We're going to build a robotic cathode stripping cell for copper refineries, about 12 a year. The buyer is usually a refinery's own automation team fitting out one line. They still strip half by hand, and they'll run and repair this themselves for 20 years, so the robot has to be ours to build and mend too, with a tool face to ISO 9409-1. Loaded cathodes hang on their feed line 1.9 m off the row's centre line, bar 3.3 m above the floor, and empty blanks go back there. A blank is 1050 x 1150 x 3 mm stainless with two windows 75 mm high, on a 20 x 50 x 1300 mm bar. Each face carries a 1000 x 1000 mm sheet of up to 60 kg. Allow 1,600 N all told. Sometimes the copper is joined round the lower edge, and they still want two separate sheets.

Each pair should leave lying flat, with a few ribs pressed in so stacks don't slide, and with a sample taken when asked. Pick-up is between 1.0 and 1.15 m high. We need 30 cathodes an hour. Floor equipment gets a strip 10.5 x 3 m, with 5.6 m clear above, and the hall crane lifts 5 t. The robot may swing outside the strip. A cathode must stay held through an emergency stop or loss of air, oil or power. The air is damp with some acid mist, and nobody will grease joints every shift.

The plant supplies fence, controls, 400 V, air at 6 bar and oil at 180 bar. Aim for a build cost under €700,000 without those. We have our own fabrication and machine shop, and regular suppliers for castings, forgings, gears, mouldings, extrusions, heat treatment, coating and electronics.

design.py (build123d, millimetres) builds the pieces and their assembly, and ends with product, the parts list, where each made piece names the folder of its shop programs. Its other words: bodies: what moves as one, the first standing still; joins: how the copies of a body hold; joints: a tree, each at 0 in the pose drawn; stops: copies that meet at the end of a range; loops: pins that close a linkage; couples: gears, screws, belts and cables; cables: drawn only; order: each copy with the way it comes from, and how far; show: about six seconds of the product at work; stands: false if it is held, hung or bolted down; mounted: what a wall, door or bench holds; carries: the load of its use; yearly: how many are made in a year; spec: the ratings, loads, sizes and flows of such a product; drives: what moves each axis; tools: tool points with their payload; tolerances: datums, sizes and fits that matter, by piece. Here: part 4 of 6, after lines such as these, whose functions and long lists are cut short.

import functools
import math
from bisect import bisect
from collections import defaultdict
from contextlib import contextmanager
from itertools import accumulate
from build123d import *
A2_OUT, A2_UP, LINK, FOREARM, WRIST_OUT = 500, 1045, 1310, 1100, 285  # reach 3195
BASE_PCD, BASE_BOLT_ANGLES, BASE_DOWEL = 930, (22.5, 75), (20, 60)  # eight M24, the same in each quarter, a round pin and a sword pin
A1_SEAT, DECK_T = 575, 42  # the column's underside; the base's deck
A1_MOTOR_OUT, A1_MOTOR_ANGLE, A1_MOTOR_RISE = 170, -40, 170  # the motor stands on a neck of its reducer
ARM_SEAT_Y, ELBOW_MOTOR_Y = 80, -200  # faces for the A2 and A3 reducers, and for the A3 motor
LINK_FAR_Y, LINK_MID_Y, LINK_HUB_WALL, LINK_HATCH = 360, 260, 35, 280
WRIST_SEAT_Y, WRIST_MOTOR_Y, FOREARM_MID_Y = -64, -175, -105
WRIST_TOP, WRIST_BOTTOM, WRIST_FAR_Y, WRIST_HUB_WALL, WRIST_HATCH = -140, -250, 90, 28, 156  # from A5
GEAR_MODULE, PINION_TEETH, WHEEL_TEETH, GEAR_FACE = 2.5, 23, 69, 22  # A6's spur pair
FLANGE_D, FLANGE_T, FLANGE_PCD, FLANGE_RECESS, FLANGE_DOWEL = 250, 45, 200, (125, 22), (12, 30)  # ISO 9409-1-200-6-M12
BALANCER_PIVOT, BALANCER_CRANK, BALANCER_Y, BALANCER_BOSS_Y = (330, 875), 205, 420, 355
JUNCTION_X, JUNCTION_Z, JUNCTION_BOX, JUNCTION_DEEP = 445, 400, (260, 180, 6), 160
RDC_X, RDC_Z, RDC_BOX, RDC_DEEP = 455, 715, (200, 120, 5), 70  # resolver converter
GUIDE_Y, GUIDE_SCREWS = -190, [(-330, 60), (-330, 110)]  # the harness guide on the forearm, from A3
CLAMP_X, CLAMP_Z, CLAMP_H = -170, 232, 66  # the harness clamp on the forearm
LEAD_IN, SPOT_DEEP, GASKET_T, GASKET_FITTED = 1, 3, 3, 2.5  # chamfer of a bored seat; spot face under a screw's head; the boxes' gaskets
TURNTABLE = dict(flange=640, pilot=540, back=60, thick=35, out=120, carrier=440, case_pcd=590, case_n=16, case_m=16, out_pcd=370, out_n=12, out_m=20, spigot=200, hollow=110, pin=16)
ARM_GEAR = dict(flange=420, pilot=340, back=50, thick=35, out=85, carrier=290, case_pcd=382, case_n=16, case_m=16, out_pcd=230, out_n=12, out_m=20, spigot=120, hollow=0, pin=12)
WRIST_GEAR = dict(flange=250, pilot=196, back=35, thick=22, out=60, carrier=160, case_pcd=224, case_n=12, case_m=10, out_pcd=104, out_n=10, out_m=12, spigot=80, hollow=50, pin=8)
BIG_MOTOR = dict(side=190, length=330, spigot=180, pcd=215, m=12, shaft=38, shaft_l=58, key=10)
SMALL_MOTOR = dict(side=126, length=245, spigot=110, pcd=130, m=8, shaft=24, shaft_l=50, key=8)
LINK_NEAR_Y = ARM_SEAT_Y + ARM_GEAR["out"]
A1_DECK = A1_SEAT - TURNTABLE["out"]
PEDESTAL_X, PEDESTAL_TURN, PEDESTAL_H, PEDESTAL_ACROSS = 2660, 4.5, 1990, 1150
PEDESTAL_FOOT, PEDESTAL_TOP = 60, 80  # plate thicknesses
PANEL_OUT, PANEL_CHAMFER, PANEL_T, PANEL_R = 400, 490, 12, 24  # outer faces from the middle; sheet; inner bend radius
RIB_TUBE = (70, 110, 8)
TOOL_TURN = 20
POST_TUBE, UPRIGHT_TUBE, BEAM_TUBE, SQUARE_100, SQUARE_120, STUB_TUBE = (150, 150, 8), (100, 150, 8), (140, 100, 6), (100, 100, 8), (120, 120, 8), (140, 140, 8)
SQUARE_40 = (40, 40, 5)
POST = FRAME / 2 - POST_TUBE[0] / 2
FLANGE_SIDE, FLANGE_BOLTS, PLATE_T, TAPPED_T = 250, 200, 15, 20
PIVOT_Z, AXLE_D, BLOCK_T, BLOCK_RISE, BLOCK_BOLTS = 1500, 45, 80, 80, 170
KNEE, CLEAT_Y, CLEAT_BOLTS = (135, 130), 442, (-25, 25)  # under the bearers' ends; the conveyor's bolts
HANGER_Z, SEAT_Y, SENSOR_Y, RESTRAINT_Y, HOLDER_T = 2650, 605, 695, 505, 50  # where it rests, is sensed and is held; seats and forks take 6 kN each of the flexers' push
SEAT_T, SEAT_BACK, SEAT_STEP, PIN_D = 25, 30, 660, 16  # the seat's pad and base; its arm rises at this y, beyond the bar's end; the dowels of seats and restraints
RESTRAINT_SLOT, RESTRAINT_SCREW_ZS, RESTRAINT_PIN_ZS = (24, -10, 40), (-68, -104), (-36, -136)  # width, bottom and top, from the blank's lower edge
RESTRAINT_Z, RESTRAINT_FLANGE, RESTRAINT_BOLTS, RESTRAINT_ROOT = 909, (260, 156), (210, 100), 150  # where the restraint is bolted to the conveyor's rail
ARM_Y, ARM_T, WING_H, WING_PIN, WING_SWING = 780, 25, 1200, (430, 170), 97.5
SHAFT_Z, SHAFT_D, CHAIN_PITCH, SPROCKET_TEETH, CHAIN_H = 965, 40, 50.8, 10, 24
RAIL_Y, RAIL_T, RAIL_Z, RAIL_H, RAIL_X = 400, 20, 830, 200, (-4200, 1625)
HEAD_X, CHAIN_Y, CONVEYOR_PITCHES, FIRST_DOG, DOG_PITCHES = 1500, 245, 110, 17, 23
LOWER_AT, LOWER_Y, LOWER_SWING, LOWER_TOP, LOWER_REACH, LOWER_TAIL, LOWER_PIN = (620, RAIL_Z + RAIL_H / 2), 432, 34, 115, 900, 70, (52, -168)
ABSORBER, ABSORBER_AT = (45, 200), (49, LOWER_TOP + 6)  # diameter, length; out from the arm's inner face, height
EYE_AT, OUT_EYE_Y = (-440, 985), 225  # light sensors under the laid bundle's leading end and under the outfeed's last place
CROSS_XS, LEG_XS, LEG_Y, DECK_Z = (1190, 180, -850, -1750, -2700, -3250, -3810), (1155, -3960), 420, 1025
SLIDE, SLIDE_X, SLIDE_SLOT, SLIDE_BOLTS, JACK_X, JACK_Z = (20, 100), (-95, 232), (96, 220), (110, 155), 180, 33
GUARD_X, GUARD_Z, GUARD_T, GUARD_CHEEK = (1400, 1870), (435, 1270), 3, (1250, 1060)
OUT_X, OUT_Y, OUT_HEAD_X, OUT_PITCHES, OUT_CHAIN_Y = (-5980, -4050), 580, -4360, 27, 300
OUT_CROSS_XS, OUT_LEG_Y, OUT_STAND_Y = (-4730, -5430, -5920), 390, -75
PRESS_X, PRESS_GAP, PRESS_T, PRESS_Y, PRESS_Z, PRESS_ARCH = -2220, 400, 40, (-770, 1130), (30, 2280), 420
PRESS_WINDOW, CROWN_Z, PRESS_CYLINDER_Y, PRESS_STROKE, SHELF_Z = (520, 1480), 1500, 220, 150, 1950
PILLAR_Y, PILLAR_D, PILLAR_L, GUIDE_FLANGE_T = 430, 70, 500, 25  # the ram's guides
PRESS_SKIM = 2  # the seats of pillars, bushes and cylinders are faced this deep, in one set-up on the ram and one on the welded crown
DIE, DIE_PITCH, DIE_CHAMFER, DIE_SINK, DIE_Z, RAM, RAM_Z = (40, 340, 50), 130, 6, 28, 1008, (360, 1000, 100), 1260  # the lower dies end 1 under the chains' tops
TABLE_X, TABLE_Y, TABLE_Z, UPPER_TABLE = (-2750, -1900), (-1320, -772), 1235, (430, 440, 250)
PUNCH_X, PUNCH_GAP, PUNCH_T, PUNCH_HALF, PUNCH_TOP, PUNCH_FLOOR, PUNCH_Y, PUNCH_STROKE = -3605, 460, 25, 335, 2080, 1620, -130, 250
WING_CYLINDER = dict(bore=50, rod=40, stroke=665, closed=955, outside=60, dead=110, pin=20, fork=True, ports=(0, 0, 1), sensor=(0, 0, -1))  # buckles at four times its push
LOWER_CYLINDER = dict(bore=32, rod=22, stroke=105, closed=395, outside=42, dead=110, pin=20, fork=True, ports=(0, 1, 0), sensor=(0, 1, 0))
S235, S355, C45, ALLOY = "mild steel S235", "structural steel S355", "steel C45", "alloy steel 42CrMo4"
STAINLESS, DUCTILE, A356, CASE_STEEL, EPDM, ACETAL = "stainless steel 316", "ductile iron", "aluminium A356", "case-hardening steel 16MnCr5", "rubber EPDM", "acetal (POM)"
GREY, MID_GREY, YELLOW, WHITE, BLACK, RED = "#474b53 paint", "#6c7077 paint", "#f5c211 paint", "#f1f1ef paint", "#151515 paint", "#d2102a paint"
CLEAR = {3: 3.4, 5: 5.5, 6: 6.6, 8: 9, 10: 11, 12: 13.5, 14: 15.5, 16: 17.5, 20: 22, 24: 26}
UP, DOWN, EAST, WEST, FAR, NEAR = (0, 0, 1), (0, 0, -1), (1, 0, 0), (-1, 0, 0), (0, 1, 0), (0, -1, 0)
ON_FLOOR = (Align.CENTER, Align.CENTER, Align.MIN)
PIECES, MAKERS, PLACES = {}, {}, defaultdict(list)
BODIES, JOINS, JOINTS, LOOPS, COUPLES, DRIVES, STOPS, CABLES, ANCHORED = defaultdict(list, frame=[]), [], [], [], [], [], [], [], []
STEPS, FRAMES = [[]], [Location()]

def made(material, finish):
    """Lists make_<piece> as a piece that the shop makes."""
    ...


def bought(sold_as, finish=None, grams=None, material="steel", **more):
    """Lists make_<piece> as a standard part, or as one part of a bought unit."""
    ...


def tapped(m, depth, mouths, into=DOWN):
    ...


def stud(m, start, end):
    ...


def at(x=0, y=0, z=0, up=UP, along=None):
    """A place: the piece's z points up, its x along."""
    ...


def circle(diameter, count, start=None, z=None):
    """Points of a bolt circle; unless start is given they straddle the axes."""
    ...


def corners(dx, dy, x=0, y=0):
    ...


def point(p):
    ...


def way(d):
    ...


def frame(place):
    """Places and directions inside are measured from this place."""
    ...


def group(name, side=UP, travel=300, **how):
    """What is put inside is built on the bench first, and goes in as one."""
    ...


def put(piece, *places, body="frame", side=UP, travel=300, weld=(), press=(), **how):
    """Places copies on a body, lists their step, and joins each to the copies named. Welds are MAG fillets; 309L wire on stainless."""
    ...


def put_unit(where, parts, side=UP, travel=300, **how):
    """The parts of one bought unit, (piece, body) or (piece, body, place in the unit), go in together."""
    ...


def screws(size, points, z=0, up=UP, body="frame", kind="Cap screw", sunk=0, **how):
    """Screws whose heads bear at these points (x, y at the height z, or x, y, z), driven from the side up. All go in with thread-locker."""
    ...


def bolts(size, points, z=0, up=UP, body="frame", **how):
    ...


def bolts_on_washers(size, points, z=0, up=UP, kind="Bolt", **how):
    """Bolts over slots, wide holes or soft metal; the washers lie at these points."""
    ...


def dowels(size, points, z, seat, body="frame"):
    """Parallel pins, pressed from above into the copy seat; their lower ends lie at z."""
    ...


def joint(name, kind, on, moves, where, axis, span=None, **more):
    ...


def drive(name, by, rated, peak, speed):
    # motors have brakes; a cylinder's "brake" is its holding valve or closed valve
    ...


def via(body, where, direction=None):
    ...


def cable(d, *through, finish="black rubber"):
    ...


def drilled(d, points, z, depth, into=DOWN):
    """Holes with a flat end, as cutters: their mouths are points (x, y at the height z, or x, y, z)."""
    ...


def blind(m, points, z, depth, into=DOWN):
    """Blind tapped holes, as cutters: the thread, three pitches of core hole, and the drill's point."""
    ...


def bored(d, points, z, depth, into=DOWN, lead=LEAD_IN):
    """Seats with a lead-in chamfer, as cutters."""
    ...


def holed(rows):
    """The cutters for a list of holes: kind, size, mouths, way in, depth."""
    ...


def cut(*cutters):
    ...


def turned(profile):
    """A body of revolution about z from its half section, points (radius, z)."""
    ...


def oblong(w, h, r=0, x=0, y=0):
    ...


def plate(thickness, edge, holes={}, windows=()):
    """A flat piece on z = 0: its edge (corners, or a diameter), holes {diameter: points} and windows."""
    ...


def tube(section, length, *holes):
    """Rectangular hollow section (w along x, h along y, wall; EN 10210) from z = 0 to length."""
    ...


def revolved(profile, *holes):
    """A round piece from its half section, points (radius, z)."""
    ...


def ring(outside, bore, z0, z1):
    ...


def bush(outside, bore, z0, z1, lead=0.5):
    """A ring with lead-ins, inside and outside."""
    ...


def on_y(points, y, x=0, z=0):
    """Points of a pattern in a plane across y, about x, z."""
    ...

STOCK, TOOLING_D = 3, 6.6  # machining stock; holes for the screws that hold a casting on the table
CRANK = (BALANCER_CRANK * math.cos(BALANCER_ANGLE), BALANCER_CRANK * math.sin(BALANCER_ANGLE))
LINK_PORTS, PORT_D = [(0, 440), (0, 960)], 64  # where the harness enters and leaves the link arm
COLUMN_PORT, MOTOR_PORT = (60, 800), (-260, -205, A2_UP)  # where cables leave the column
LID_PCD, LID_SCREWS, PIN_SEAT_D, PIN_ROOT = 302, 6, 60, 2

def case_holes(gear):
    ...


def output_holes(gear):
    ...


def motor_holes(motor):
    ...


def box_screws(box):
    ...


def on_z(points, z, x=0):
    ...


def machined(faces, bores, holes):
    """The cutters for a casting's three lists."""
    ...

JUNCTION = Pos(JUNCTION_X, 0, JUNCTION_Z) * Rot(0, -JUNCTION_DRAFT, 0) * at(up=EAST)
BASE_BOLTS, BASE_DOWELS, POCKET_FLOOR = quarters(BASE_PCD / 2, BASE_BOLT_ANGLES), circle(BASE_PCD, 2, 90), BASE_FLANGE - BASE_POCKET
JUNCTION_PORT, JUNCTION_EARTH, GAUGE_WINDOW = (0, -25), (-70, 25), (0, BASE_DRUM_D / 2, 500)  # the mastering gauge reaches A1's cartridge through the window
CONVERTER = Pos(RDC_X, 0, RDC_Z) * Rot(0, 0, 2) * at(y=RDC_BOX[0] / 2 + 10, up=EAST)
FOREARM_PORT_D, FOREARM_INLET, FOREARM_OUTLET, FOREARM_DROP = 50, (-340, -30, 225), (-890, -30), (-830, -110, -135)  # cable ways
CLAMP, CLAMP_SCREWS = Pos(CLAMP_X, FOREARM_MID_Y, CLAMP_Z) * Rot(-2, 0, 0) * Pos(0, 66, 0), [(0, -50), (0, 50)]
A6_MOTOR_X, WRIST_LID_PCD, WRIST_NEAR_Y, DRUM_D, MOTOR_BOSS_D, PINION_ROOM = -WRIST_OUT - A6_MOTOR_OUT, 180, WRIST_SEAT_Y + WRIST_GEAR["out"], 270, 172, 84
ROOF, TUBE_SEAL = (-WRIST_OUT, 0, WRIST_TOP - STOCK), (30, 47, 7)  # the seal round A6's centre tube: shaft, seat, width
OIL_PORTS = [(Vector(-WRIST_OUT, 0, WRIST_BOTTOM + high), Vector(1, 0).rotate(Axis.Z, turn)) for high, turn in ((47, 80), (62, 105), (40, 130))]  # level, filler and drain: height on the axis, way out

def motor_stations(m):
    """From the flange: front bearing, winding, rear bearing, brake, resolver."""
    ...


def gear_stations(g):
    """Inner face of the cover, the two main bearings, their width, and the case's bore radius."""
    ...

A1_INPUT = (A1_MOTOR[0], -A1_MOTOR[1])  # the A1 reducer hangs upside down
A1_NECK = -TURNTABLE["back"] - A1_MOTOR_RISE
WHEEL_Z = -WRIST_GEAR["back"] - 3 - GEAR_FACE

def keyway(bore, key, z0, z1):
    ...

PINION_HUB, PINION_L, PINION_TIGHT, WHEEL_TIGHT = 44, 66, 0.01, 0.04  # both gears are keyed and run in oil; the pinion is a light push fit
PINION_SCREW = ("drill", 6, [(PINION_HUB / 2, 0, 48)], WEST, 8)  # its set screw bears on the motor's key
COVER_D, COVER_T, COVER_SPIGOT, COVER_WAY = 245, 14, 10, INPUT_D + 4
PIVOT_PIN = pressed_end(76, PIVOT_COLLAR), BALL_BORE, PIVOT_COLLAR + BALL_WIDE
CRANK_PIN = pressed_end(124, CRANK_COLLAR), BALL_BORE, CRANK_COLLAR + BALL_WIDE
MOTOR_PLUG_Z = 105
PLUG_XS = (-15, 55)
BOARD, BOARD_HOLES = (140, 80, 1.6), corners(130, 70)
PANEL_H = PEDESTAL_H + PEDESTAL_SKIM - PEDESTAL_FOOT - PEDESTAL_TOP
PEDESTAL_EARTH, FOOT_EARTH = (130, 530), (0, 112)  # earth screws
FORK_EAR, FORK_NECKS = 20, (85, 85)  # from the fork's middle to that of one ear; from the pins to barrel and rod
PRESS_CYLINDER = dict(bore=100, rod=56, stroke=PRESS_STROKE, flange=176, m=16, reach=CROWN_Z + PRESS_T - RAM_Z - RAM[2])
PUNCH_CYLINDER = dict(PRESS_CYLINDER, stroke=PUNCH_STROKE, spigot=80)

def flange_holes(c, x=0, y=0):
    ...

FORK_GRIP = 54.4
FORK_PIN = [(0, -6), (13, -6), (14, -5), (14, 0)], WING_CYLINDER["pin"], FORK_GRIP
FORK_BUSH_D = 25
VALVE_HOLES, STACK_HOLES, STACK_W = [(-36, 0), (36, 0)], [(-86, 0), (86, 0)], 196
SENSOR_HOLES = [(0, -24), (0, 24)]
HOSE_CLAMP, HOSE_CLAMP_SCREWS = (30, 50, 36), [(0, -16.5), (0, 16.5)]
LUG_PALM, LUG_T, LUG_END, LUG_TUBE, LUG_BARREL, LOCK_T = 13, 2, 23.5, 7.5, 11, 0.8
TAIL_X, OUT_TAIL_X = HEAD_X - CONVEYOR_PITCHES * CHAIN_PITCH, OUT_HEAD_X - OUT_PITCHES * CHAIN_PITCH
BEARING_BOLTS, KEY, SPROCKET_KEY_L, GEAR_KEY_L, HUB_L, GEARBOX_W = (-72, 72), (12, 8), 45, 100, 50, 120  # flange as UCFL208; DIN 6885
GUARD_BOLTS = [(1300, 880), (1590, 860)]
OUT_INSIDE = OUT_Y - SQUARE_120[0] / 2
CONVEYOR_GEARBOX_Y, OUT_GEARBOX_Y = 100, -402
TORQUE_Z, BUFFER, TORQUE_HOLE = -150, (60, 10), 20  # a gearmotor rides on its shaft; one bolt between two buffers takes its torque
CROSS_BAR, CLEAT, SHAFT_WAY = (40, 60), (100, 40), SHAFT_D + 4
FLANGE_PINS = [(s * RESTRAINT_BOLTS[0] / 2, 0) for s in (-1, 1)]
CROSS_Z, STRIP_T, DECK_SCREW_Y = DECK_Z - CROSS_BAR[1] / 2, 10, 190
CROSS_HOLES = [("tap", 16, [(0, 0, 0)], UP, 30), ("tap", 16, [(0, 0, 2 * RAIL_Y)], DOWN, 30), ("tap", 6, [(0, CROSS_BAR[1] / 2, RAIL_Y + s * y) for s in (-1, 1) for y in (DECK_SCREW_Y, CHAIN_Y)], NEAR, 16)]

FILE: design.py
@made(S235, GREY)
def make_cross_member():
    with BuildPart() as bar:
        Box(*CROSS_BAR, 2 * RAIL_Y, align=ON_FLOOR)
        cut(holed(CROSS_HOLES))
    return bar.part


@made(S235, GREY)
def make_drive_plate():
    notches = [(y + u, *rest) for y in (CHAIN_Y, -CHAIN_Y) for u, *rest in ((25, 60), (25, -90, 12), (-25, -90, 12), (-25, 60))]  # the dogs swing through them
    return plate(PLATE_T, [(-RAIL_Y, 60), (-RAIL_Y, -130), (-60, -220), (260, -220), (RAIL_Y, -130), (RAIL_Y, 60), *notches], {TORQUE_HOLE: [(CONVEYOR_GEARBOX_Y, TORQUE_Z)]})


@made(S235, GREY)
def make_conveyor_leg():
    return tube(POST_TUBE, RAIL_Z - PLATE_T - 20)


@made(S235, GREY)
def make_front_leg():
    return tube(POST_TUBE, RAIL_Z - PLATE_T)


@made(S235, GREY)
def make_leg_cap():
    return plate(PLATE_T, oblong(POST_TUBE[0] - 4, POST_TUBE[1] - 4, 10), {12: [(u, CLEAT_Y - LEG_Y) for u in CLEAT_BOLTS]})


@made(S235, GREY)
def make_leg_foot():
    return plate(20, oblong(280, 280, 6), {CLEAR[20]: corners(220, 220), 8: [FOOT_EARTH]})


# Strips that wear are screwed on: their ends along the row, their width, and where the screws are.
WEAR_STRIP = (-3930, HEAD_X - 120), 30, CROSS_XS
RETURN_SKID = (TAIL_X - 82, POST + SQUARE_100[0] / 2), 60, (POST, -POST, *(PUNCH_X + s * (PUNCH_GAP + PUNCH_T) / 2 for s in (-1, 1)))  # it begins behind the tail sprocket, so that the dogs come down on it
OUTFEED_STRIP = (OUT_CROSS_XS[1] - 150, OUT_CROSS_XS[0] + 150), 30, OUT_CROSS_XS[:2]


def strip_holes(ends, _, xs):
    return [("sink", 6, [(STRIP_T / 2, 0, x - ends[0]) for x in xs], WEST, STRIP_T)]


def strip(ends, wide, xs):
    with BuildPart() as bar:
        Box(STRIP_T, wide, ends[1] - ends[0], align=ON_FLOOR)
        cut(holed(strip_holes(ends, wide, xs)))
    return bar.part


@made(STAINLESS, "stainless steel")
def make_wear_strip():
    return strip(*WEAR_STRIP)


@made(STAINLESS, "stainless steel")
def make_return_skid():
    return strip(*RETURN_SKID)  # the returning dogs slide on it


def slots(xs, half):
    return [oblong(16, 2 * half, 7, x) for x in xs]


PUNCH_DECK_T, DECK_SCREWS = 6, [(x - PUNCH_X, s * DECK_SCREW_Y) for x in CROSS_XS[-3:] for s in (-1, 1)]
DECK_HOLES = [("sink", 6, on_z(DECK_SCREWS, PUNCH_DECK_T), DOWN, PUNCH_DECK_T)]


@made(STAINLESS, "brushed stainless steel")
def make_punch_deck():
    x0, x1 = WEAR_STRIP[0][0], CROSS_XS[-3] + 30
    with BuildPart() as deck:
        add(plate(PUNCH_DECK_T, oblong(x1 - x0, 420, 6, (x0 + x1) / 2 - PUNCH_X), {}, [oblong(130, 130, 10, 0, PUNCH_Y), *slots([-240 + 40 * k for k in range(4)] + [120 + 40 * k for k in range(5)] + [420 + 40 * k for k in range(11)], 170)]))
        cut(holed(DECK_HOLES))
    return deck.part


RESTRAINT_T, RESTRAINT_FOOT, RESTRAINT_HALF = 20, -156, 42


@made(S355, GREY)
def make_restraint_arm():
    # It stands edgewise to the flexers' 6 kN: 35 MPa either way at its root, and 18 in its spacer's 7 mm welds.
    root, half = RESTRAINT_Z - PIVOT_Z, RESTRAINT_ROOT / 2
    side = [(half, root - half, 10), (half, root + half, 40), (RESTRAINT_HALF, RESTRAINT_FOOT, 40), (RESTRAINT_HALF, RESTRAINT_SLOT[1] - 2, 6)]
    return plate(ARM_T, side + [(-x, *rest) for x, *rest in side[::-1]], {12: [(0, z) for z in RESTRAINT_SCREW_ZS], PIN_D: [(0, z) for z in RESTRAINT_PIN_ZS]})


@made(S235, GREY)
def make_restraint_spacer():
    return tube(SQUARE_120, RESTRAINT_Y + RESTRAINT_T - RAIL_Y - RAIL_T - TAPPED_T)


@made(S355, GREY)
def make_restraint_flange():
    return plate(TAPPED_T, oblong(*RESTRAINT_FLANGE, 8), {CLEAR[20]: corners(*RESTRAINT_BOLTS), PIN_D: FLANGE_PINS, 30: [(0, 0)]})


RESTRAINT_HOLES = [("sink", 12, [(0, z, 0) for z in RESTRAINT_SCREW_ZS], UP, RESTRAINT_T)]


@made(STAINLESS, "stainless steel")
def make_restraint_fork():
    # 40 of the blank's edge strip stand between its parallel flanks; the sheets slide down between the two forks. Two dowels take its load, 9.4 kN at most
    wide, bottom, top = RESTRAINT_SLOT
    half = [(HOLDER_T / 2, RESTRAINT_FOOT), (RESTRAINT_HALF, -30), (RESTRAINT_HALF, top + 22), (RESTRAINT_HALF - 4, top + 22), (wide / 2, top), (wide / 2, bottom, 3)]
    with BuildPart() as fork:
        add(plate(RESTRAINT_T, half + [(-x, *rest) for x, *rest in half[::-1]], {PIN_D: [(0, z) for z in RESTRAINT_PIN_ZS]}))
        cut(holed(RESTRAINT_HOLES))
    return fork.part


LOWER_HUB, LOWER_ANCHOR = 45, (LOWER_PIN[0] - LOWER_CYLINDER["closed"] - LOWER_CYLINDER["stroke"], LOWER_PIN[1])  # lowered, the cylinders are right out
LOWER_BORE, LOWER_TOOLING = SHAFT_D + 0.04, [(-110, 50), (10, 65), (20, -90)]


@made(S355, GREY)
def make_lowering_arm():
    # Raised, its bare top edge passes 12 under the sheets' feet and leads them to the absorbers; lowered, it lies 18 under the rollers' tops
    (x, z), top = LOWER_PIN, LOWER_TOP
    edge = [(-LOWER_REACH, top, 10), (-LOWER_REACH, top - 30, 10), (-480, top - 54), (-70, -20, 60), (x - 24, z - 36, 26), (x + 38, z - 24, 26), (LOWER_HUB, -30, 30), (LOWER_HUB, top - 65, 10), (LOWER_TAIL, top - 45), (LOWER_TAIL, top)]
    with BuildPart() as arm:
        add(plate(ARM_T, edge, {LOWER_BORE: [(0, 0)], FORK_BUSH_D: [LOWER_PIN], TOOLING_D: LOWER_TOOLING}))
        cut(keyway(SHAFT_D, KEY[0], 0, ARM_T), drilled(10, [(LOWER_HUB, 0, ARM_T / 2)], 0, LOWER_HUB - SHAFT_D / 2, WEST))
    return arm.part


@made(S355, GREY)
def make_absorber_lug():
    (out, high), low = ABSORBER_AT, LOWER_TOP - 40
    return plate(TAPPED_T, [(0, low, 3), (ARM_T + 10, low, 3), (out + 27, high - 20, 10), (out + 27, high + 27, 20), (0, high + 27, 20)], {16: [ABSORBER_AT]})


@bought("industrial shock absorber, 45 x 50 stroke, 680 J, self-compensating, steel head, on a rear M16 stud", "blackened steel", 1400, threads=stud(16, (0, 0, -18), (0, 0, 0)))
def make_sheet_absorber():
    # the two stop the sliding pair, 550 J at most; drawn at rest, as one piece
    d, length = ABSORBER
    return revolved([(0, -18), (8, -18), (8, 0), (d / 2, 0), (d / 2, length - 70), (7, length - 70), (7, length - 20), (17.5, length - 20), (17.5, length, 2), (0, length)])


@made(S355, GREY)
def make_lowering_lug():
    return plate(ARM_T, [(-30, -30, 26), (30, -30, 26), (60, 170, 6), (-30, 170, 6)], {FORK_BUSH_D: [(0, 0)]})


@made(S235, GREY)
def make_lowering_packing():
    return plate(LOWER_Y - RAIL_Y - RAIL_T, oblong(56, 80, 4, 6, 120))


GUARD_HALF, GUARD_R = RAIL_Y + RAIL_T + GUARD_T, 4


@made(S235, GREY)
def make_drive_guard():
    (x0, x1), (z0, z1), h, t = GUARD_X, GUARD_Z, GUARD_HALF, GUARD_T
    with BuildPart() as guard:
        add(Plane.YZ.offset(GUARD_CHEEK[0]) * plate(x1 - GUARD_CHEEK[0], [(-h, z0), (t - h, z0), (t - h, z1 - t, GUARD_R), (h - t, z1 - t, GUARD_R), (h - t, z0), (h, z0), (h, z1, GUARD_R + t), (-h, z1, GUARD_R + t)]))
        cut(Solid.make_box(x0 - GUARD_CHEEK[0], 2 * h, z1 - GUARD_CHEEK[1], Plane((GUARD_CHEEK[0], -h, GUARD_CHEEK[1]))), drilled(CLEAR[10], on_y(GUARD_BOLTS, h), 0, 2 * h, NEAR))
    return guard.part


@made(S235, GREY)
def make_guard_end():
    return plate(GUARD_T, oblong(2 * GUARD_HALF - 1, GUARD_Z[1] - GUARD_Z[0] - 1, 6.5))


BOSS_D, BOSS_XS = 25, [OUT_HEAD_X + u for u in BEARING_BOLTS] + [OUT_TAIL_X + u for u in SLIDE_BOLTS]


@made(S235, GREY)
def make_outfeed_side():
    side, wall = SQUARE_120[0] / 2, SQUARE_120[2]
    return tube(SQUARE_120, OUT_X[1] - OUT_X[0], drilled(BOSS_D, [(side, 0, x - OUT_X[0]) for x in BOSS_XS], 0, wall, WEST))


@made(S235, GREY)
def make_thread_boss():
    return ring(BOSS_D, 14, -TAPPED_T, 0)  # welded flush into the tube's wall for the bolt of a bearing or slide


@made(S235, GREY)
def make_outfeed_cross():
    half, wall = SQUARE_120[1] / 2, SQUARE_120[2]
    strips, eye = [(0, half, OUT_INSIDE + s * OUT_CHAIN_Y) for s in (-1, 1)], [(-half, EYE_AT[1] - SHAFT_Z + v, OUT_INSIDE - OUT_EYE_Y) for _, v in SENSOR_HOLES]
    return tube(SQUARE_120, 2 * OUT_INSIDE, drilled(6, strips, 0, wall, NEAR), drilled(6, eye, 0, wall, EAST))


OUT_UNDER = SHAFT_Z - SQUARE_120[1] / 2


@made(S235, GREY)
def make_outfeed_leg():
    return tube(SQUARE_120, OUT_UNDER - 20)


@made(S235, GREY)
def make_stand_post():
    return tube(SQUARE_120, OUT_UNDER)


@made(S235, GREY)
def make_stand_tie():
    return tube(SQUARE_120, OUT_CROSS_XS[0] - OUT_CROSS_XS[1] - SQUARE_120[0])


@made(S235, GREY)
def make_motor_bracket():
    return plate(PLATE_T, [(-OUT_INSIDE, 48), (-OUT_INSIDE, -50), (-460, -185, 10), (-355, -185, 10), (-355, -100, 10), (-430, -70), (-470, 48)], {TORQUE_HOLE: [(OUT_GEARBOX_Y, TORQUE_Z)]})


STOP_X, OUT_DECK_X = OUT_CROSS_XS[2] + SQUARE_120[0] / 2, (-5835, -4480)


@made(STAINLESS, "brushed stainless steel")
def make_outfeed_deck():
    return plate(8, oblong(OUT_DECK_X[1] - OUT_DECK_X[0], 330, 6, sum(OUT_DECK_X) / 2))


@made(STAINLESS, "brushed stainless steel")
def make_outfeed_rail():
    return plate(OUT_DECK_X[1] - OUT_DECK_X[0], oblong(50, 25))


@made(STAINLESS, "stainless steel")
def make_outfeed_strip():
    return strip(*OUTFEED_STRIP)


@made(STAINLESS, "stainless steel")
def make_end_stop():
    return plate(20, oblong(330, 240, 6))


@made(STAINLESS, "brushed stainless steel")
def make_side_stop():
    return plate(12, oblong(130, 200, y=100))


@made(S235, GREY)
def make_sensor_bracket():
    return plate(10, oblong(270, 100, 6, -135), {}, [oblong(110, 64, 6, -195)])


# ================================================================ press and side table
PRESS_FEET = ((-835, -470), (700, 1195))
WEB_T, WEB_INSET, NEAR_WEB_TOP, WEB_HATCH, WEB_RIB, PRESS_FOOT_T = 20, 30, 2000, (1400, 1600), 150, PRESS_Z[0]
SHELF_Y, SHELF_BOLTS = (-200, 1060), [(x, y) for x in (-180, 180) for y in (-100, 960)]
SHELF_VALVES = [(x, y) for x, ys in ((-80, (20, 260, 500, 740)), (80, (140, 380, 620, 860))) for y in ys]
# The die bars run along the row, so that the ribbed bundle slides off them; the upper lie between the lower.
LOWER_DIES, UPPER_DIES, DIE_SCREWS = (-DIE_PITCH, 0, DIE_PITCH), (-DIE_PITCH / 2, DIE_PITCH / 2), [(0, -85), (0, 85)]


def die_screws(ys):
    return [(x, y) for y in ys for _, x in DIE_SCREWS]


def press_plate(top, *eyes):
    (y0, y1), (z0, z1), (half, high) = PRESS_Y, PRESS_Z, PRESS_WINDOW
    edge = [(y0, z0), (PRESS_FEET[0][1] - 30, z0), (PRESS_FEET[0][1] + 130, PRESS_ARCH, 60), (PRESS_FEET[1][0] - 130, PRESS_ARCH, 60), (PRESS_FEET[1][0] + 30, z0), (y1, z0), (y1, z1), *top]
    return plate(PRESS_T, edge, {100: [(y, z1 - 115) for y in (y1 - 140, *eyes)]}, [oblong(2 * half, high - RAIL_Z, 30, 0, (high + RAIL_Z) / 2)])


@made(S355, GREY)
def make_press_back():
    return press_plate([(-440, PRESS_Z[1], 20), (-440, NEAR_WEB_TOP, 40), (PRESS_Y[0], NEAR_WEB_TOP)])


@made(S355, GREY)
def make_press_front():
    top, low = PRESS_Z[1], SHELF_Z - 30
    return press_plate([(750, top, 50), (750, low, 60), (-390, low, 60), (-390, top, 50), (PRESS_Y[0], top)], PRESS_Y[0] + 160)


def press_web(top):
    return plate(WEB_T, oblong(PRESS_GAP, top - PRESS_Z[0], y=(top + PRESS_Z[0]) / 2), {}, [oblong(190, 230, 35, 0, z) for z in (720, 1780)] + [oblong(340, WEB_HATCH[1] - WEB_HATCH[0], 12, 0, sum(WEB_HATCH) / 2)])


@made(S355, GREY)
def make_near_web():
    return press_web(NEAR_WEB_TOP)


@made(S355, GREY)
def make_far_web():
    return press_web(PRESS_Z[1])


@made(S355, GREY)
def make_web_rib():
    return plate(WEB_T, oblong(PRESS_GAP, WEB_RIB))  # behind the near web's top edge, and behind the sill of its hatch


@made(S355, GREY)
def make_near_press_foot():
    return plate(PRESS_FOOT_T, oblong(660, PRESS_FEET[0][1] - PRESS_FEET[0][0], 6), {CLEAR[24]: corners(580, 260)})


@made(S355, GREY)
def make_far_press_foot():
    return plate(PRESS_FOOT_T, oblong(660, PRESS_FEET[1][1] - PRESS_FEET[1][0], 6), {CLEAR[24]: corners(580, 390)})


BOLSTER_TUBE, DIE_STOOL_TUBE = (250, 350, 16), (100, 100, 10)
PILLARS, PILLAR_FLANGE, BUSH_FLANGE, GUIDE_L = [(0, -PILLAR_Y), (0, PILLAR_Y)], 130, 150, 160
PILLAR_SCREWS, BUSH_SCREWS = corners(PILLAR_FLANGE - 40, PILLAR_FLANGE - 40), corners(BUSH_FLANGE - 40, BUSH_FLANGE - 40)


def at_pillars(points):
    return [(x + u, y + v) for x, y in PILLARS for u, v in points]


@bought("guide pillar 70 x 500 with square flange, hardened and ground", "chrome", 17500, threads=tapped(16, GUIDE_FLANGE_T, on_z(PILLAR_SCREWS, 0), UP))
def make_guide_pillar():
    r = PILLAR_D / 2 - 0.03
    with BuildPart() as pillar:
        add(plate(GUIDE_FLANGE_T, oblong(PILLAR_FLANGE, PILLAR_FLANGE, 12), {16: PILLAR_SCREWS}))
        add(turned([(0, 0), (r, 0), (r, PILLAR_L - 8), (r - 2, PILLAR_L), (0, PILLAR_L)]))
    return pillar.part


@bought("guide bush 70 x 160 with square flange, steel with graphite-plugged bronze", "dark grey steel", 7800)
def make_guide_bush():
    with BuildPart() as sleeve:
        add(plate(GUIDE_FLANGE_T, oblong(BUSH_FLANGE, BUSH_FLANGE, 12), {CLEAR[16]: BUSH_SCREWS}))
        Cylinder(50, GUIDE_L, align=ON_FLOOR)
        cut(bored(PILLAR_D, [(0, 0)], 0, GUIDE_L, UP))
    return sleeve.part


@made(S355, GREY)
def make_press_bed():
    return plate(PRESS_T, oblong(PRESS_GAP, 2 * PRESS_WINDOW[0]))


def press_seats(high, *rows):
    """Round seats, faced on a plate this thick: (diameter, middles)."""
    return [((*p, high - PRESS_SKIM), UP, d, 0) for d, points in rows for p in points]


def press_tooling(high):
    return "drill", 9, on_z(corners(300, 120), high), DOWN, high


RAM_RODS = [(0, -PRESS_CYLINDER_Y), (0, PRESS_CYLINDER_Y)]
CROWN_SEATS, RAM_SEATS = press_seats(PRESS_T, (240, RAM_RODS), (206, PILLARS)), press_seats(RAM[2], (64, RAM_RODS), (178, PILLARS))
CROWN_FACE, RAM_FACE = CROWN_Z + PRESS_T - PRESS_SKIM, RAM_Z + RAM[2] - PRESS_SKIM


@made(S355, GREY)
def make_press_crown():
    with BuildPart() as crown:
        add(plate(PRESS_T, oblong(PRESS_GAP, 2 * PRESS_WINDOW[0]), {64: RAM_RODS, PILLAR_D + 12: PILLARS, 16: [p for _, y in RAM_RODS for p in flange_holes(PRESS_CYLINDER, 0, y)] + at_pillars(BUSH_SCREWS)}))
        cut(*machined(CROWN_SEATS, [], [press_tooling(PRESS_T)]))
    return crown.part


@made(S355, GREY)
def make_bolster():
    return tube(BOLSTER_TUBE, DIE_Z - RAIL_Z - 25)


@made(S355, GREY)
def make_bolster_plate():
    return plate(25, oblong(DIE[1], BOLSTER_TUBE[1] + 30, 6), {12: die_screws(LOWER_DIES)})


@made(ALLOY, "steel")
def make_die_bar():
    with BuildPart() as bar:
        Box(*DIE, align=ON_FLOOR)
        chamfer(bar.edges().group_by(Axis.Z)[-1], DIE_CHAMFER)
        cut(drilled(CLEAR[12], DIE_SCREWS, DIE[2], DIE[2]), drilled(20, DIE_SCREWS, DIE[2], DIE_SINK))
    return bar.part


@made(S355, YELLOW)
def make_ram():
    with BuildPart() as ram:
        add(plate(RAM[2], oblong(*RAM[:2], 10), {CLEAR[20]: RAM_RODS, CLEAR[16]: at_pillars(PILLAR_SCREWS)}))
        cut(blind(12, die_screws(UPPER_DIES), 0, 24, UP), *machined(RAM_SEATS, [], [press_tooling(RAM[2])]))
    return ram.part


@made(S235, GREY)
def make_shelf_cleat():
    return plate(20, oblong(50, SHELF_Y[1] - SHELF_Y[0], x=-5, y=sum(SHELF_Y) / 2), {12: [(0, y) for y in (-100, 960)]})


@made(S235, GREY)
def make_valve_shelf():
    return plate(PLATE_T, oblong(PRESS_GAP - 4, SHELF_Y[1] - SHELF_Y[0], 6, y=sum(SHELF_Y) / 2), {CLEAR[12]: SHELF_BOLTS, 8: [(x + u, y) for x, y in SHELF_VALVES for u, _ in VALVE_HOLES], 40: SHELF_VALVES[-1:]})


TABLE_VALVES, UPPER_AT, TRAY_W = [(-2255, -1150), (-2155, -1100)], (-2530, -1000), 200


@made(S235, GREY)
def make_side_table():
    (x0, x1), (y0, y1) = TABLE_X, TABLE_Y
    return plate(PLATE_T, [(x0, y0 + 60, 6), (x1 - TRAY_W - 20, y0 + 60), (x1 - TRAY_W - 20, y0), (x1, y0, 6), (x1, y1, 6), (x0, y1, 6)], {8: [(x + u, y) for x, y in TABLE_VALVES for u, _ in VALVE_HOLES]})


@made(S235, GREY)
def make_table_bracket():
    return plate(20, [(0, 0), (-440, 0), (-440, -30), (-30, -220), (0, -220)])


@made(S235, GREY)
def make_tray_side():
    return plate(8, oblong(TABLE_Y[1] - TABLE_Y[0] - 20, 60))


@made(S235, GREY)
def make_table_post():
    return tube(SQUARE_40, UPPER_TABLE[2] - PLATE_T)


@made(S235, MID_GREY)
def make_upper_table():
    return plate(12, oblong(*UPPER_TABLE[:2], 6), {}, [oblong(22, 130, 10, -30, -40)])


# ================================================================ sample punch
PUNCH_COLUMN, PUNCH_JAW, PUNCH_D, PUNCH_L, PUNCH_DIE = (580, 1060), (-330, 600), 16, 180, (80, 50)  # 121 kN through 13.4 of copper
PUNCH_SHANK, THROAT_R = (56, 122, 138), 120  # diameter; where its neck begins and ends
SHANK_PLAY = 0.06  # the shank is ground this much under size, to run in the pressed bush
PUNCH_FLOOR_T, PUNCH_BED_T, LID_BOLTS, PUNCH_VALVE, LID_PORT_X, LID_PORT_D, VESSEL_X = 30, 45, corners(PUNCH_GAP + PUNCH_T, 520), (0, -170), -150, 50, 155
# The seats of cylinder, guide bush and die are bored in line after welding; the shank is in its bush before the point meets the copper.
PUNCH_PLAY, DIE_RELIEF, DIE_SPIGOT, STRIPPER_Z, STRIPPER_X, STRIPPER_T, STRIPPER_SEAT = 0.6, (21, 8), (30, 8), 1100, 70, 50, 66
PAN, PAN_Z = (176, 162, 65), 700  # catches the samples


@made(S355, GREY)
def make_punch_side():
    (y0, y1), (reach, under), h = PUNCH_COLUMN, PUNCH_JAW, PUNCH_HALF
    edge = [(y0, 20), (y1, 20), (y1, 1560, 60), (h, 1760, 40), (h, PUNCH_TOP), (-h, PUNCH_TOP), (-h, 1470, 10), (-200, 1470), (y0, 1330, THROAT_R), (y0, RAIL_Z, THROAT_R), (reach, RAIL_Z), (reach, under + 90), (y0, under - 160, 80)]
    with BuildPart() as side:
        add(plate(PUNCH_T, edge))
        cut(blind(10, [(y, PUNCH_TOP, PUNCH_T / 2) for y in (-260, 260)], 0, 22, NEAR), blind(6, [(y, RAIL_Z, PUNCH_T / 2) for y in (-CHAIN_Y, CHAIN_Y)], 0, 14, NEAR))
    return side.part


@made(S235, GREY)
def make_punch_foot():
    long = PUNCH_COLUMN[1] - PUNCH_COLUMN[0]
    return plate(20, oblong(PUNCH_GAP + 210, long + 28, 6), {CLEAR[20]: corners(PUNCH_GAP + 140, long - 40)})


@made(S355, GREY)
def make_punch_floor():
    return plate(PUNCH_FLOOR_T, oblong(PUNCH_GAP, 2 * PUNCH_HALF - 60), {PUNCH_CYLINDER["spigot"]: [(0, PUNCH_Y)], 16: flange_holes(PUNCH_CYLINDER, 0, PUNCH_Y)})


@made(S235, MID_GREY)
def make_punch_front():
    return plate(10, oblong(PUNCH_GAP, PUNCH_TOP - PUNCH_FLOOR - 2))


@made(S235, MID_GREY)
def make_punch_lid():
    return plate(PLATE_T, oblong(PUNCH_GAP + 70, 2 * PUNCH_HALF + 10, 6), {CLEAR[10]: LID_BOLTS, 16: [(VESSEL_X, PUNCH_VALVE[1])], 8: [(PUNCH_VALVE[0] + u, PUNCH_VALVE[1]) for u, _ in VALVE_HOLES], LID_PORT_D: [(LID_PORT_X, PUNCH_VALVE[1])]})


@bought("hydraulic shock damper with diaphragm, 0.5 l, 210 bar, on an M16 stud", WHITE, 2200, threads=stud(16, (0, 0, -14), (0, 0, 0)))
def make_shock_damper():
    # takes the knock when the punch breaks through
    return revolved([(0, -14), (8, -14), (8, 0), (55, 0, 4), (55, 110, 14), (0, 110)])


@made(S355, GREY)
def make_punch_bed():
    return plate(PUNCH_BED_T, oblong(PUNCH_GAP, 300), {60: [(0, 0)]})


@made(S235, GREY)
def make_stripper_post():
    return tube(SQUARE_40, PUNCH_FLOOR - STRIPPER_Z - STRIPPER_T)


@made(S355, GREY)
def make_stripper_plate():
    return plate(STRIPPER_T, oblong(2 * STRIPPER_X + 50, 130, 10), {STRIPPER_SEAT: [(0, 0)]})  # pushes the bundle off the rising punch


@bought("bronze guide bush 56 x 66 x 50, graphite plugged", "bronze", 400, "bronze")
def make_punch_bush():
    return bush(STRIPPER_SEAT + 0.06, PUNCH_SHANK[0] + 0.06, 0, STRIPPER_T, 1.5)


@made(S235, GREY)
def make_sample_shelf():
    return plate(6, oblong(PUNCH_GAP, PAN[1] + 50), {}, [oblong(PAN[0] - 22, PAN[1] - 22, 18)])


@bought("stainless pan GN 1/6, 65 deep", "stainless steel", 300, "stainless steel 304")
def make_sample_pan():
    long, wide, deep = PAN
    with BuildPart() as pan:
        with BuildSketch():
            RectangleRounded(long, wide, 12)
        extrude(amount=0.8)
        for wall, z, mode in ((0, 0, Mode.ADD), (0.8, 0.8, Mode.SUBTRACT)):
            with BuildSketch(Plane.XY.offset(z)):
                RectangleRounded(long - 24 - 2 * wall, wide - 24 - 2 * wall, 18 - wall)
            extrude(amount=0.8 - deep, mode=mode)
    return pan.part


@made(S355, GREY)
def make_die_stool():
    return tube(DIE_STOOL_TUBE, DIE_Z - RAIL_Z - 25)


DIE_RING_SCREWS, DIE_RING_SINK, SPIGOT_PLAY = circle(50, 2, 0), 35, 0.05


@made(S355, GREY)
def make_die_seat():
    return plate(25, oblong(96, 96, 12), {DIE_SPIGOT[0]: [(0, 0)], 8: DIE_RING_SCREWS})


@made("tool steel O1", "bright steel")
def make_die_ring():
    r, (d, h), (relief, land) = PUNCH_D / 2 + PUNCH_PLAY, PUNCH_DIE, DIE_RELIEF
    spigot, under = (DIE_SPIGOT[0] - SPIGOT_PLAY) / 2, -DIE_SPIGOT[1]
    profile = [(relief / 2, under), (spigot - LEAD_IN, under), (spigot, under + LEAD_IN), (spigot, 0), (d / 2, 0), (d / 2, h - DIE_CHAMFER), (d / 2 - DIE_CHAMFER, h), (r, h), (r, h - land), (relief / 2, h - land - (relief / 2 - r) * math.tan(math.radians(20)))]
    # milled as narrow as the lower die bars and chamfered like them, to fit the flat between a pair's ribs
    side = DIE[0] / 2
    milled = Solid.extrude(Face(Wire.make_polygon([(-d, y, z) for y, z in ((side, -1), (d, -1), (d, h + 1), (side - DIE_CHAMFER - 1, h + 1), (side, h - DIE_CHAMFER))])), (2 * d, 0, 0))
    return revolved(profile, milled, Rot(0, 0, 180) * milled, drilled(CLEAR[8], DIE_RING_SCREWS, h, h), drilled(14, DIE_RING_SCREWS, h, DIE_RING_SINK))


@made("tool steel O1", "bright steel")
def make_sample_punch():
    shank, neck, point = PUNCH_SHANK
    r = (shank - SHANK_PLAY) / 2
    return revolved([(0, 0), (r, 0), (r, neck), (PUNCH_D / 2, point), (PUNCH_D / 2, PUNCH_L), (0, PUNCH_L)], blind(24, [(0, 0)], 0, 32, UP))


# ================================================================ putting it together: what many joints share
def welded(*pairs):
    JOINS.extend([a, b, "weld"] for a, b in pairs)

def clipped(sizes, pin_copy, body):
    """A circlip, sprung into the groove of this pin."""
    (_, d, groove_z), (piece, _, number) = sizes, pin_copy[0].rpartition("-")
    with frame(FRAMES[-1].inverse() * PLACES[piece][int(number) - 1]):
        clip = put({20: "Small circlip", 45: "Large circlip"}[d], at(z=groove_z + 0.05), body=body, travel=20)
    JOINS.append([*clip, *pin_copy, "snap"])


def spherical(where, seat, on, pin_on):
    """A spherical bearing, pressed into the copy seat from +z of its place."""
    with frame(where):
        outer, _ = put_unit(at(), [("Spherical outer ring", on), ("Spherical inner ring", pin_on)], travel=50)
    JOINS.append([outer, seat, "press"])


def reducer(kind, gear, case, carrier, feed, turn=Location(), more=()):
    """A reducer on its seat, with its input (piece, body, place). Gives the copies of the carrier and the input."""
    bearings = [(f"{kind} reducer bearing", case, Pos(0, 0, z)) for z in gear_stations(gear)[1]]
    return put_unit(at(), [(f"{kind} reducer carrier", carrier, turn), feed, (f"{kind} reducer case", case), (f"{kind} reducer seal", case), *bearings, *more], travel=320)[:2]


def case_screws(gear, body):
    screws((gear["case_m"], {16: 60, 10: 40}[gear["case_m"]]), case_holes(gear), gear["thick"], body=body)


def servo(size, axis, on):
    """A servo motor whose flange lies in z = 0. Gives the copies of its stator and rotor."""
    m = BIG_MOTOR if size == "Large" else SMALL_MOTOR
    front, _, rear, _, _ = motor_stations(m)
    fixed = [(f"{size} motor {part}", on) for part in ("housing", "brake", "resolver")] + [(f"{size} motor bearing", on, Pos(0, 0, z)) for z, _ in (front, rear)]
    joint(f"{axis} rotor", "hinge", on, f"{axis} rotor", (0, 0, 0), DOWN)
    SOCKETS[axis] = [FRAMES[-1] * at(u * m["side"], m["side"] / 2 + 24, m["length"] - 45, up=FAR) for u in (-0.15, 0.15)]
    return put_unit(at(), [(f"{size} motor stator", on), (f"{size} motor rotor", f"{axis} rotor"), *fixed], travel=750 if axis == "A1" else 420)[:2]


def motor_screws(m, body):
    screws((m["m"], {12: 35, 8: 25}[m["m"]]), motor_holes(m), 1.5 * m["m"], body=body)


def geared(size, axis, on, where, gears, ratio, *rating):
    """The motor of one axis, keyed into the input of its reducer."""
    with frame(where * Rot(180, 0, 0)):
        stator, rotor = servo(size, axis, on)
        motor_screws(BIG_MOTOR if size == "Large" else SMALL_MOTOR, on)
    COUPLES.append({"follows": f"{axis} rotor", "drive": axis, "ratio": ratio, "between": gears[::-1], "unit": True})
    drive(axis, (stator, rotor), *rating)


def strut(pieces, name, on, moves, anchor, eye, up, side=UP, travel=300, **how):
    """A cylinder from a pin of one body to a pin of another. Gives the copies of its barrel and rod."""
    along, barrel, rod = tuple((Vector(eye) - Vector(anchor)).normalized()), f"{name} barrel", f"{name} rod"
    joint(barrel, "hinge", on, barrel, anchor, up)
    joint(rod, "slide", barrel, rod, anchor, along)
    LOOPS.append({"between": [rod, moves], "at": point(eye), "axis": way(up)})
    MOUNTS[name] = FRAMES[-1] * at(*anchor, up=up, along=along)
    return put_unit(at(), [(f"{pieces} barrel", barrel, at(*anchor, up=up, along=along)), (f"{pieces} rod", rod, at(*eye, up=up, along=along))], side, travel, **how)


def valve(where, travel=160, piece="Valve block"):
    with frame(where):
        put(piece, at(), travel=travel)
        screws((8, 70), VALVE_HOLES, 62)


def hose_clamp(where, body="frame"):
    with frame(where):
        put("Hose clamp", at(), body=body, travel=50)
        screws((6, 45), HOSE_CLAMP_SCREWS, HOSE_CLAMP[2], body=body)


def sensor(piece, where, **how):
    with frame(where):
        put(piece, at(), travel=80, **how)
        screws((6, 45), SENSOR_HOLES, 34, **how)


def pin_forks(name, pins, out, ear, free):
    """The pins of a cylinder's two forks, pushed in from the side out, each with its circlip and a set screw in the ear that lies toward ear. free: the ways that the set screws come from."""
    for where, body, side in zip(map(Vector, pins), (f"{name} barrel", f"{name} rod"), map(Vector, free)):
        clipped(FORK_PIN, put("Cylinder pin", at(*(where + Vector(out) * FORK_GRIP / 2), up=tuple(-Vector(out))), body=body, side=out, travel=70), body)
        head = where + Vector(ear) * FORK_EAR + side * (WING_CYLINDER["pin"] / 2 + 15.97)
        screws((8, 16), [tuple(head)], up=tuple(side), body=body, kind="Set screw")


def earth_screw(where):
    with frame(at(*where, along=FAR)):
        put("Earth terminal", at(), travel=30)
        put("Lock washer", at(z=LUG_T), travel=20)
        screws((8, 16), [(0, 0)], LUG_T + LOCK_T)


def earth(face, where):
    """A module's own earth screw on a bared spot of this face, and its 16 mm2 lead to the floor duct."""
    with frame(face):
        earth_screw(where)
    with frame(face * at(*where, along=FAR)):
        floor = -FRAMES[-1].position.Z
        cable(7, via("frame", (LUG_END, 0, LUG_TUBE / 2), EAST), via("frame", (LUG_END + 30, 0, LUG_TUBE / 2), EAST), via("frame", (LUG_END + 65 - floor, 0, floor), (1, 0, -1)), finish="green rubber")


def lined(casting, body, *mouths, up):
    put(f"{casting.split()[0]} liner", *[at(*p, up=up) for p in mouths], body=body, side=up, travel=100, press=[f"{casting}-1"])


SOCKETS, MOUNTS = {}, {}
SIDES = ((-1, NEAR, FAR), (1, FAR, NEAR))  # sign of y, outward, inward


def across(y0, y1, x=0, z=0):
    """The place of a plate or tube drawn in x and z that fills the room from y0 to y1."""
    return at(x, max(y0, y1), z, up=NEAR)


def lengthwise(x0, x1, y=0, z=0):
    """The place of a plate or tube drawn in y and z that fills the room from x0 to x1."""
    return at(min(x0, x1), y, z, up=EAST)


# ================================================================ pedestal and arm
ROBOT = Pos(PEDESTAL_X, 0, PEDESTAL_H)
SHOULDER, ELBOW = Pos(-A2_OUT, 0, A2_UP), Pos(-A2_OUT, 0, A2_UP + LINK)
WRIST = ELBOW * Pos(-FOREARM, 0, 0)
FLANGE_FACE = WRIST * Pos(-WRIST_OUT, 0, WRIST_BOTTOM - WRIST_GEAR["out"] - FLANGE_T) * Rot(0, 0, -TOOL_TURN)
BASE_TURN = Rot(0, 0, PEDESTAL_TURN)


def build_pedestal():
    foot = put("Pedestal foot", at())
    ANCHORED.extend(foot)
    standing = []
    for k in range(4):
        with frame(Rot(0, 0, 90 * k)):
            standing += put("Pedestal panel", at(z=PEDESTAL_FOOT), side=NEAR, weld=foot)
    for k in range(4):
        with frame(Rot(0, 0, 90 * k - 45)):
            standing += put("Pedestal rib", at(PANEL_CHAMFER + RIB_TUBE[0] / 2, 0, PEDESTAL_FOOT), side=EAST, weld=[*foot, standing[k], standing[(k + 1) % 4]])
    top = put("Pedestal top", at(z=PEDESTAL_FOOT + PANEL_H), weld=standing)
    dowels(BASE_DOWEL, BASE_DOWELS[:1], PEDESTAL_H - BASE_DOWEL[1] / 2, top)
    put("Sword pin", at(*BASE_DOWELS[1], PEDESTAL_H - BASE_DOWEL[1] / 2), travel=BASE_DOWEL[1] + 5, press=top)
    anchors = put("Anchor plate", *[Rot(0, 0, 45 * k) * at(PEDESTAL_ACROSS / 2) for k in range(8)], travel=2100, weld=foot)
    for k, anchor in enumerate(anchors):
        with frame(Rot(0, 0, 45 * k) * at(PEDESTAL_ACROSS / 2, 0, PLATE_T)):
            put("Anchor cheek", *[across(s * 38, s * (38 + PLATE_T)) for s in (-1, 1)], side=EAST, travel=120, weld=[anchor])
    ANCHORED.extend(anchors)
    earth(at(z=PEDESTAL_FOOT), PEDESTAL_EARTH)


def sealed_box(kind, deep, body):
    """A box's wall between its two gaskets."""
    put(f"{kind} gasket", at(), body=body, travel=40)
    put(f"{kind} box", at(z=GASKET_FITTED), body=body)
    put(f"{kind} gasket", at(z=deep - GASKET_T), body=body, travel=40)


def build_turntable():
    gear = TURNTABLE
    seat, feed = at(z=A1_SEAT, up=DOWN), Pos(*A1_INPUT) * Rot(0, 0, -A1_MOTOR_ANGLE)
    with group("turntable", travel=400):
        put("Column", at(), body="column")
        lined("Column", "column", *on_y([COLUMN_PORT], 283), up=FAR)
        with frame(seat):
            gears = reducer("Base", gear, "column", "frame", ("Base reducer input", "A1 rotor", feed), Rot(0, 0, -PEDESTAL_TURN))
            case_screws(gear, "column")
        with frame(BASE_TURN):
            put("Base", at(), side=DOWN, travel=200)
            screws((20, 70), output_holes(gear), A1_DECK - DECK_T + SPOT_DEEP, DOWN)
    joint("A1", "hinge", "frame", "column", (0, 0, A1_DECK), UP, (PEDESTAL_TURN - 185, PEDESTAL_TURN + 185))
    geared("Large", "A1", "column", seat * feed * Pos(0, 0, A1_NECK), gears, 230, 7000, 19000, 90)
    with frame(BASE_TURN):
        for x, y in BASE_BOLTS:
            bolts((24, 90), [(x, y)], POCKET_FLOOR - SPOT_DEEP, path=[(0, 0, 105), (x, y, 0)])
        with frame(JUNCTION):
            put("Junction grommet", at(*JUNCTION_PORT), travel=40, press=["Base-1"])
            earth_screw(JUNCTION_EARTH)
            sealed_box("Junction", JUNCTION_DEEP, "frame")
            put("Junction lid", at(z=JUNCTION_DEEP))
            screws((8, 180), box_screws(JUNCTION_BOX), JUNCTION_DEEP + 6)
            for piece, where in (("Motor plug", at(-JUNCTION_BOX[0] / 2, 0, MOTOR_PLUG_Z, up=WEST, along=UP)), *(("Data plug", at(x, 0, JUNCTION_DEEP + 6)) for x in PLUG_XS)):
                with frame(where):
                    put(piece, at(), travel=120)
                    screws((6, 12), [(0, -58), (0, 58)], 6)
    with frame(CONVERTER):
        put("Converter grommet", at(), body="column", travel=40, press=["Column-1"])
        sealed_box("Converter", RDC_DEEP, "column")
        with group("converter"):
            put("Converter lid", at(z=RDC_DEEP), body="column")
            put("Board standoff", *[at(*p, RDC_DEEP, up=DOWN) for p in BOARD_HOLES], body="column", side=DOWN, travel=20)
            put("Converter board", at(z=RDC_DEEP - 10, up=DOWN), body="column", side=DOWN, travel=30)
            screws((3, 6), BOARD_HOLES, RDC_DEEP - 10 - BOARD[2], DOWN, "column")
        screws((6, 90), box_screws(RDC_BOX), RDC_DEEP + 6, body="column")


def build_link():
    gear, seat, turn = ARM_GEAR, SHOULDER * at(y=ARM_SEAT_Y, up=FAR), Rot(0, 0, 90)
    with frame(seat):
        gears = reducer("Arm", gear, "column", "link", ("Shoulder reducer input", "A2 rotor", turn))
        case_screws(gear, "column")
        put("Motor o ring", at(z=-gear["back"]), body="column", side=DOWN, travel=420)
    geared("Large", "A2", "column", seat * turn * Pos(0, 0, -gear["back"]), gears, 240, 8100, 22000, 87)
    with frame(SHOULDER):
        joint("A2", "hinge", "column", "link", (0, LINK_NEAR_Y, 0), NEAR, (-50, 110))  # the arm's own range; the controller keeps it clear of the station and under 5.4 m
        with group("link arm", FAR, 400):
            link = put("Link arm", at(), body="link")
            crank = put("Crank pin", at(*on_y([CRANK], LINK_FAR_Y)[0], up=FAR), body="link", side=FAR, travel=140, press=link)
            lined("Link arm", "link", *[(x, y, z) for (x, z), y in zip(LINK_PORTS, (356, 352))], up=FAR)
        screws((20, 65), on_y(output_holes(gear), LINK_NEAR_Y + LINK_HUB_WALL - SPOT_DEEP), up=FAR, body="link")
    pivot = put("Balancer pivot", at(*on_y([BALANCER_PIVOT], BALANCER_BOSS_Y)[0], up=FAR), body="column", side=FAR, travel=90, press=["Column-1"])
    hub_lid(SHOULDER)
    pins = on_y([BALANCER_PIVOT], BALANCER_Y) + on_y([CRANK], BALANCER_Y, -A2_OUT, A2_UP)
    with group("counterbalance", FAR, 200):
        eyes = strut("Balancer", "balancer", "column", "link", *pins, FAR, FAR, 200)
        for where, eye, on, pin_on in zip(pins, eyes, ("balancer barrel", "balancer rod"), ("column", "link")):
            spherical(at(*where, up=FAR), eye, on, pin_on)
    clipped(PIVOT_PIN, pivot, "column")
    clipped(CRANK_PIN, crank, "link")


def hub_lid(hub):
    with frame(hub * at(y=LINK_FAR_Y, up=FAR)):
        put("Hub lid", at(), body="link", travel=150)
        screws((6, 16), circle(LID_PCD, LID_SCREWS), 4, body="link")


def build_forearm():
    elbow_seat, wrist_seat, turn = ELBOW * at(y=ARM_SEAT_Y, up=FAR), WRIST * at(y=WRIST_SEAT_Y, up=FAR), Rot(0, 0, -90)
    with group("forearm", NEAR, 400):
        with frame(ELBOW):
            put("Forearm", at(), body="forearm")
            lined("Forearm", "forearm", (*FOREARM_INLET[:2], 203), up=UP)
            lined("Forearm", "forearm", *on_y([FOREARM_OUTLET], -53), up=FAR)
        with frame(elbow_seat):
            with group("elbow reducer", travel=320):
                elbow = reducer("Arm", ARM_GEAR, "forearm", "link", ("Elbow reducer input", "A3 rotor", turn))
                put("Motor o ring", at(z=-ARM_GEAR["back"]), body="forearm", side=DOWN, travel=250)
                with frame(at(z=-ARM_GEAR["back"], up=DOWN)):
                    cover = put("Input cover", at(), body="forearm", travel=250)
                    screws((12, 30), motor_holes(BIG_MOTOR), COVER_T, body="forearm")
                    put("Input seal", at(z=COVER_T - 2, up=DOWN), body="forearm", travel=250, press=cover)
            case_screws(ARM_GEAR, "forearm")
        with frame(wrist_seat):
            with group("pitch reducer", travel=320):
                wrist = reducer("Wrist", WRIST_GEAR, "forearm", "wrist", ("Pitch reducer input", "A5 rotor", Rot(0, 0, 180)))
                put("Case o ring", at(), body="forearm", side=DOWN, travel=120)
            case_screws(WRIST_GEAR, "forearm")
    with frame(ELBOW):
        joint("A3", "hinge", "link", "forearm", (0, LINK_NEAR_Y, 0), NEAR, (-90, 65))
        screws((20, 65), on_y(output_holes(ARM_GEAR), LINK_NEAR_Y + LINK_HUB_WALL - SPOT_DEEP), up=FAR, body="link")
        put("Harness guide", at(y=GUIDE_Y, up=NEAR), body="forearm", side=NEAR, travel=60)
        screws((8, 20), on_y(GUIDE_SCREWS, GUIDE_Y - 4), up=NEAR, body="forearm")
        with frame(CLAMP):
            put("Harness clamp", at(), body="forearm", travel=100)
            screws((8, 80), CLAMP_SCREWS, CLAMP_H, body="forearm")
    hub_lid(ELBOW)
    geared("Large", "A3", "forearm", elbow_seat * turn * Pos(0, 0, ELBOW_MOTOR_Y - ARM_SEAT_Y), elbow, -240, 7000, 17500, 87)
    geared("Small", "A5", "forearm", wrist_seat * Rot(0, 0, 180) * Pos(0, 0, WRIST_MOTOR_Y - WRIST_SEAT_Y), wrist, 171, 1740, 4300, 158)


def build_wrist():
    gear, seat = WRIST_GEAR, at(-WRIST_OUT, 0, WRIST_BOTTOM, up=DOWN)
    with group("wrist", FAR, 320):
        housing = put("Wrist housing", at(), body="wrist")
        with frame(seat):
            with group("flange reducer", travel=200):
                gears = reducer("Wrist", gear, "wrist", "flange", ("Flange reducer input", "A6 input", Location()), Rot(0, 0, TOOL_TURN), [("Flange reducer tube", "flange")])
                wheel = put("Flange wheel", at(z=WHEEL_Z), body="A6 input", side=DOWN, travel=90, press=gears[1:])
                put("Case o ring", at(), body="wrist", side=DOWN, travel=120)  # the floor of the spur pair's oil bath
            case_screws(gear, "wrist")
            joint("A6", "hinge", "wrist", "flange", (0, 0, gear["out"]), UP, (-350 - TOOL_TURN, 350 - TOOL_TURN))
            joint("A6 input", "hinge", "wrist", "A6 input", (0, 0, 0), UP)
        put("Tube seal", at(*ROOF[:2], ROOF[2] - 3, up=DOWN), body="wrist", travel=30, press=housing)
        for middle, out in OIL_PORTS:
            put("Oil plug", at(*(middle + out * DRUM_D / 2), up=tuple(out), along=UP), body="wrist", side=tuple(out), travel=20)
        with frame(seat * Rot(0, 0, TOOL_TURN)):
            put("Tool flange", at(z=gear["out"] + FLANGE_T, up=DOWN), body="flange", travel=60)
            screws((12, 45), output_holes(gear), gear["out"] + FLANGE_T - FLANGE_RECESS[1], body="flange")
        with frame(at(A6_MOTOR_X, 0, WRIST_TOP)):
            with group("flange motor", travel=120):
                motor = servo("Small", "A6", "wrist")
                pinion = put("Flange pinion", at(z=-6 - PINION_L), body="A6 rotor", side=DOWN, travel=70, press=motor[1:])
                screws((6, 6), [(SMALL_MOTOR["shaft"] / 2 + 9, 0, PINION_SCREW[2][0][2] - 6 - PINION_L)], up=EAST, body="A6 rotor", kind="Set screw")
            motor_screws(SMALL_MOTOR, "wrist")
    COUPLES.append({"follows": "A6 input", "drive": "A6", "ratio": 40, "between": gears[::-1], "unit": True})
    COUPLES.append({"follows": "A6 rotor", "drive": "A6 input", "ratio": -WHEEL_TEETH / PINION_TEETH, "between": pinion + wheel})
    drive("A6", motor, 1100, 3100, 177)
    joint("A5", "hinge", "forearm", "wrist", (0, 0, 0), NEAR, (-120, 80))
    # 10.9 screws at 63 kN on hard washers: 205 MPa on the aluminium, and the joint slips at 4900 Nm
    bolts_on_washers((12, 55), on_y(output_holes(gear), WRIST_HUB_WALL - SPOT_DEEP), up=FAR, kind="Cap screw", body="wrist")
    put("Wrist lid", at(y=WRIST_FAR_Y, up=FAR), body="wrist", side=FAR, travel=80)
    screws((6, 16), on_y(circle(WRIST_LID_PCD, 4), WRIST_FAR_Y + 4), up=FAR, body="wrist")
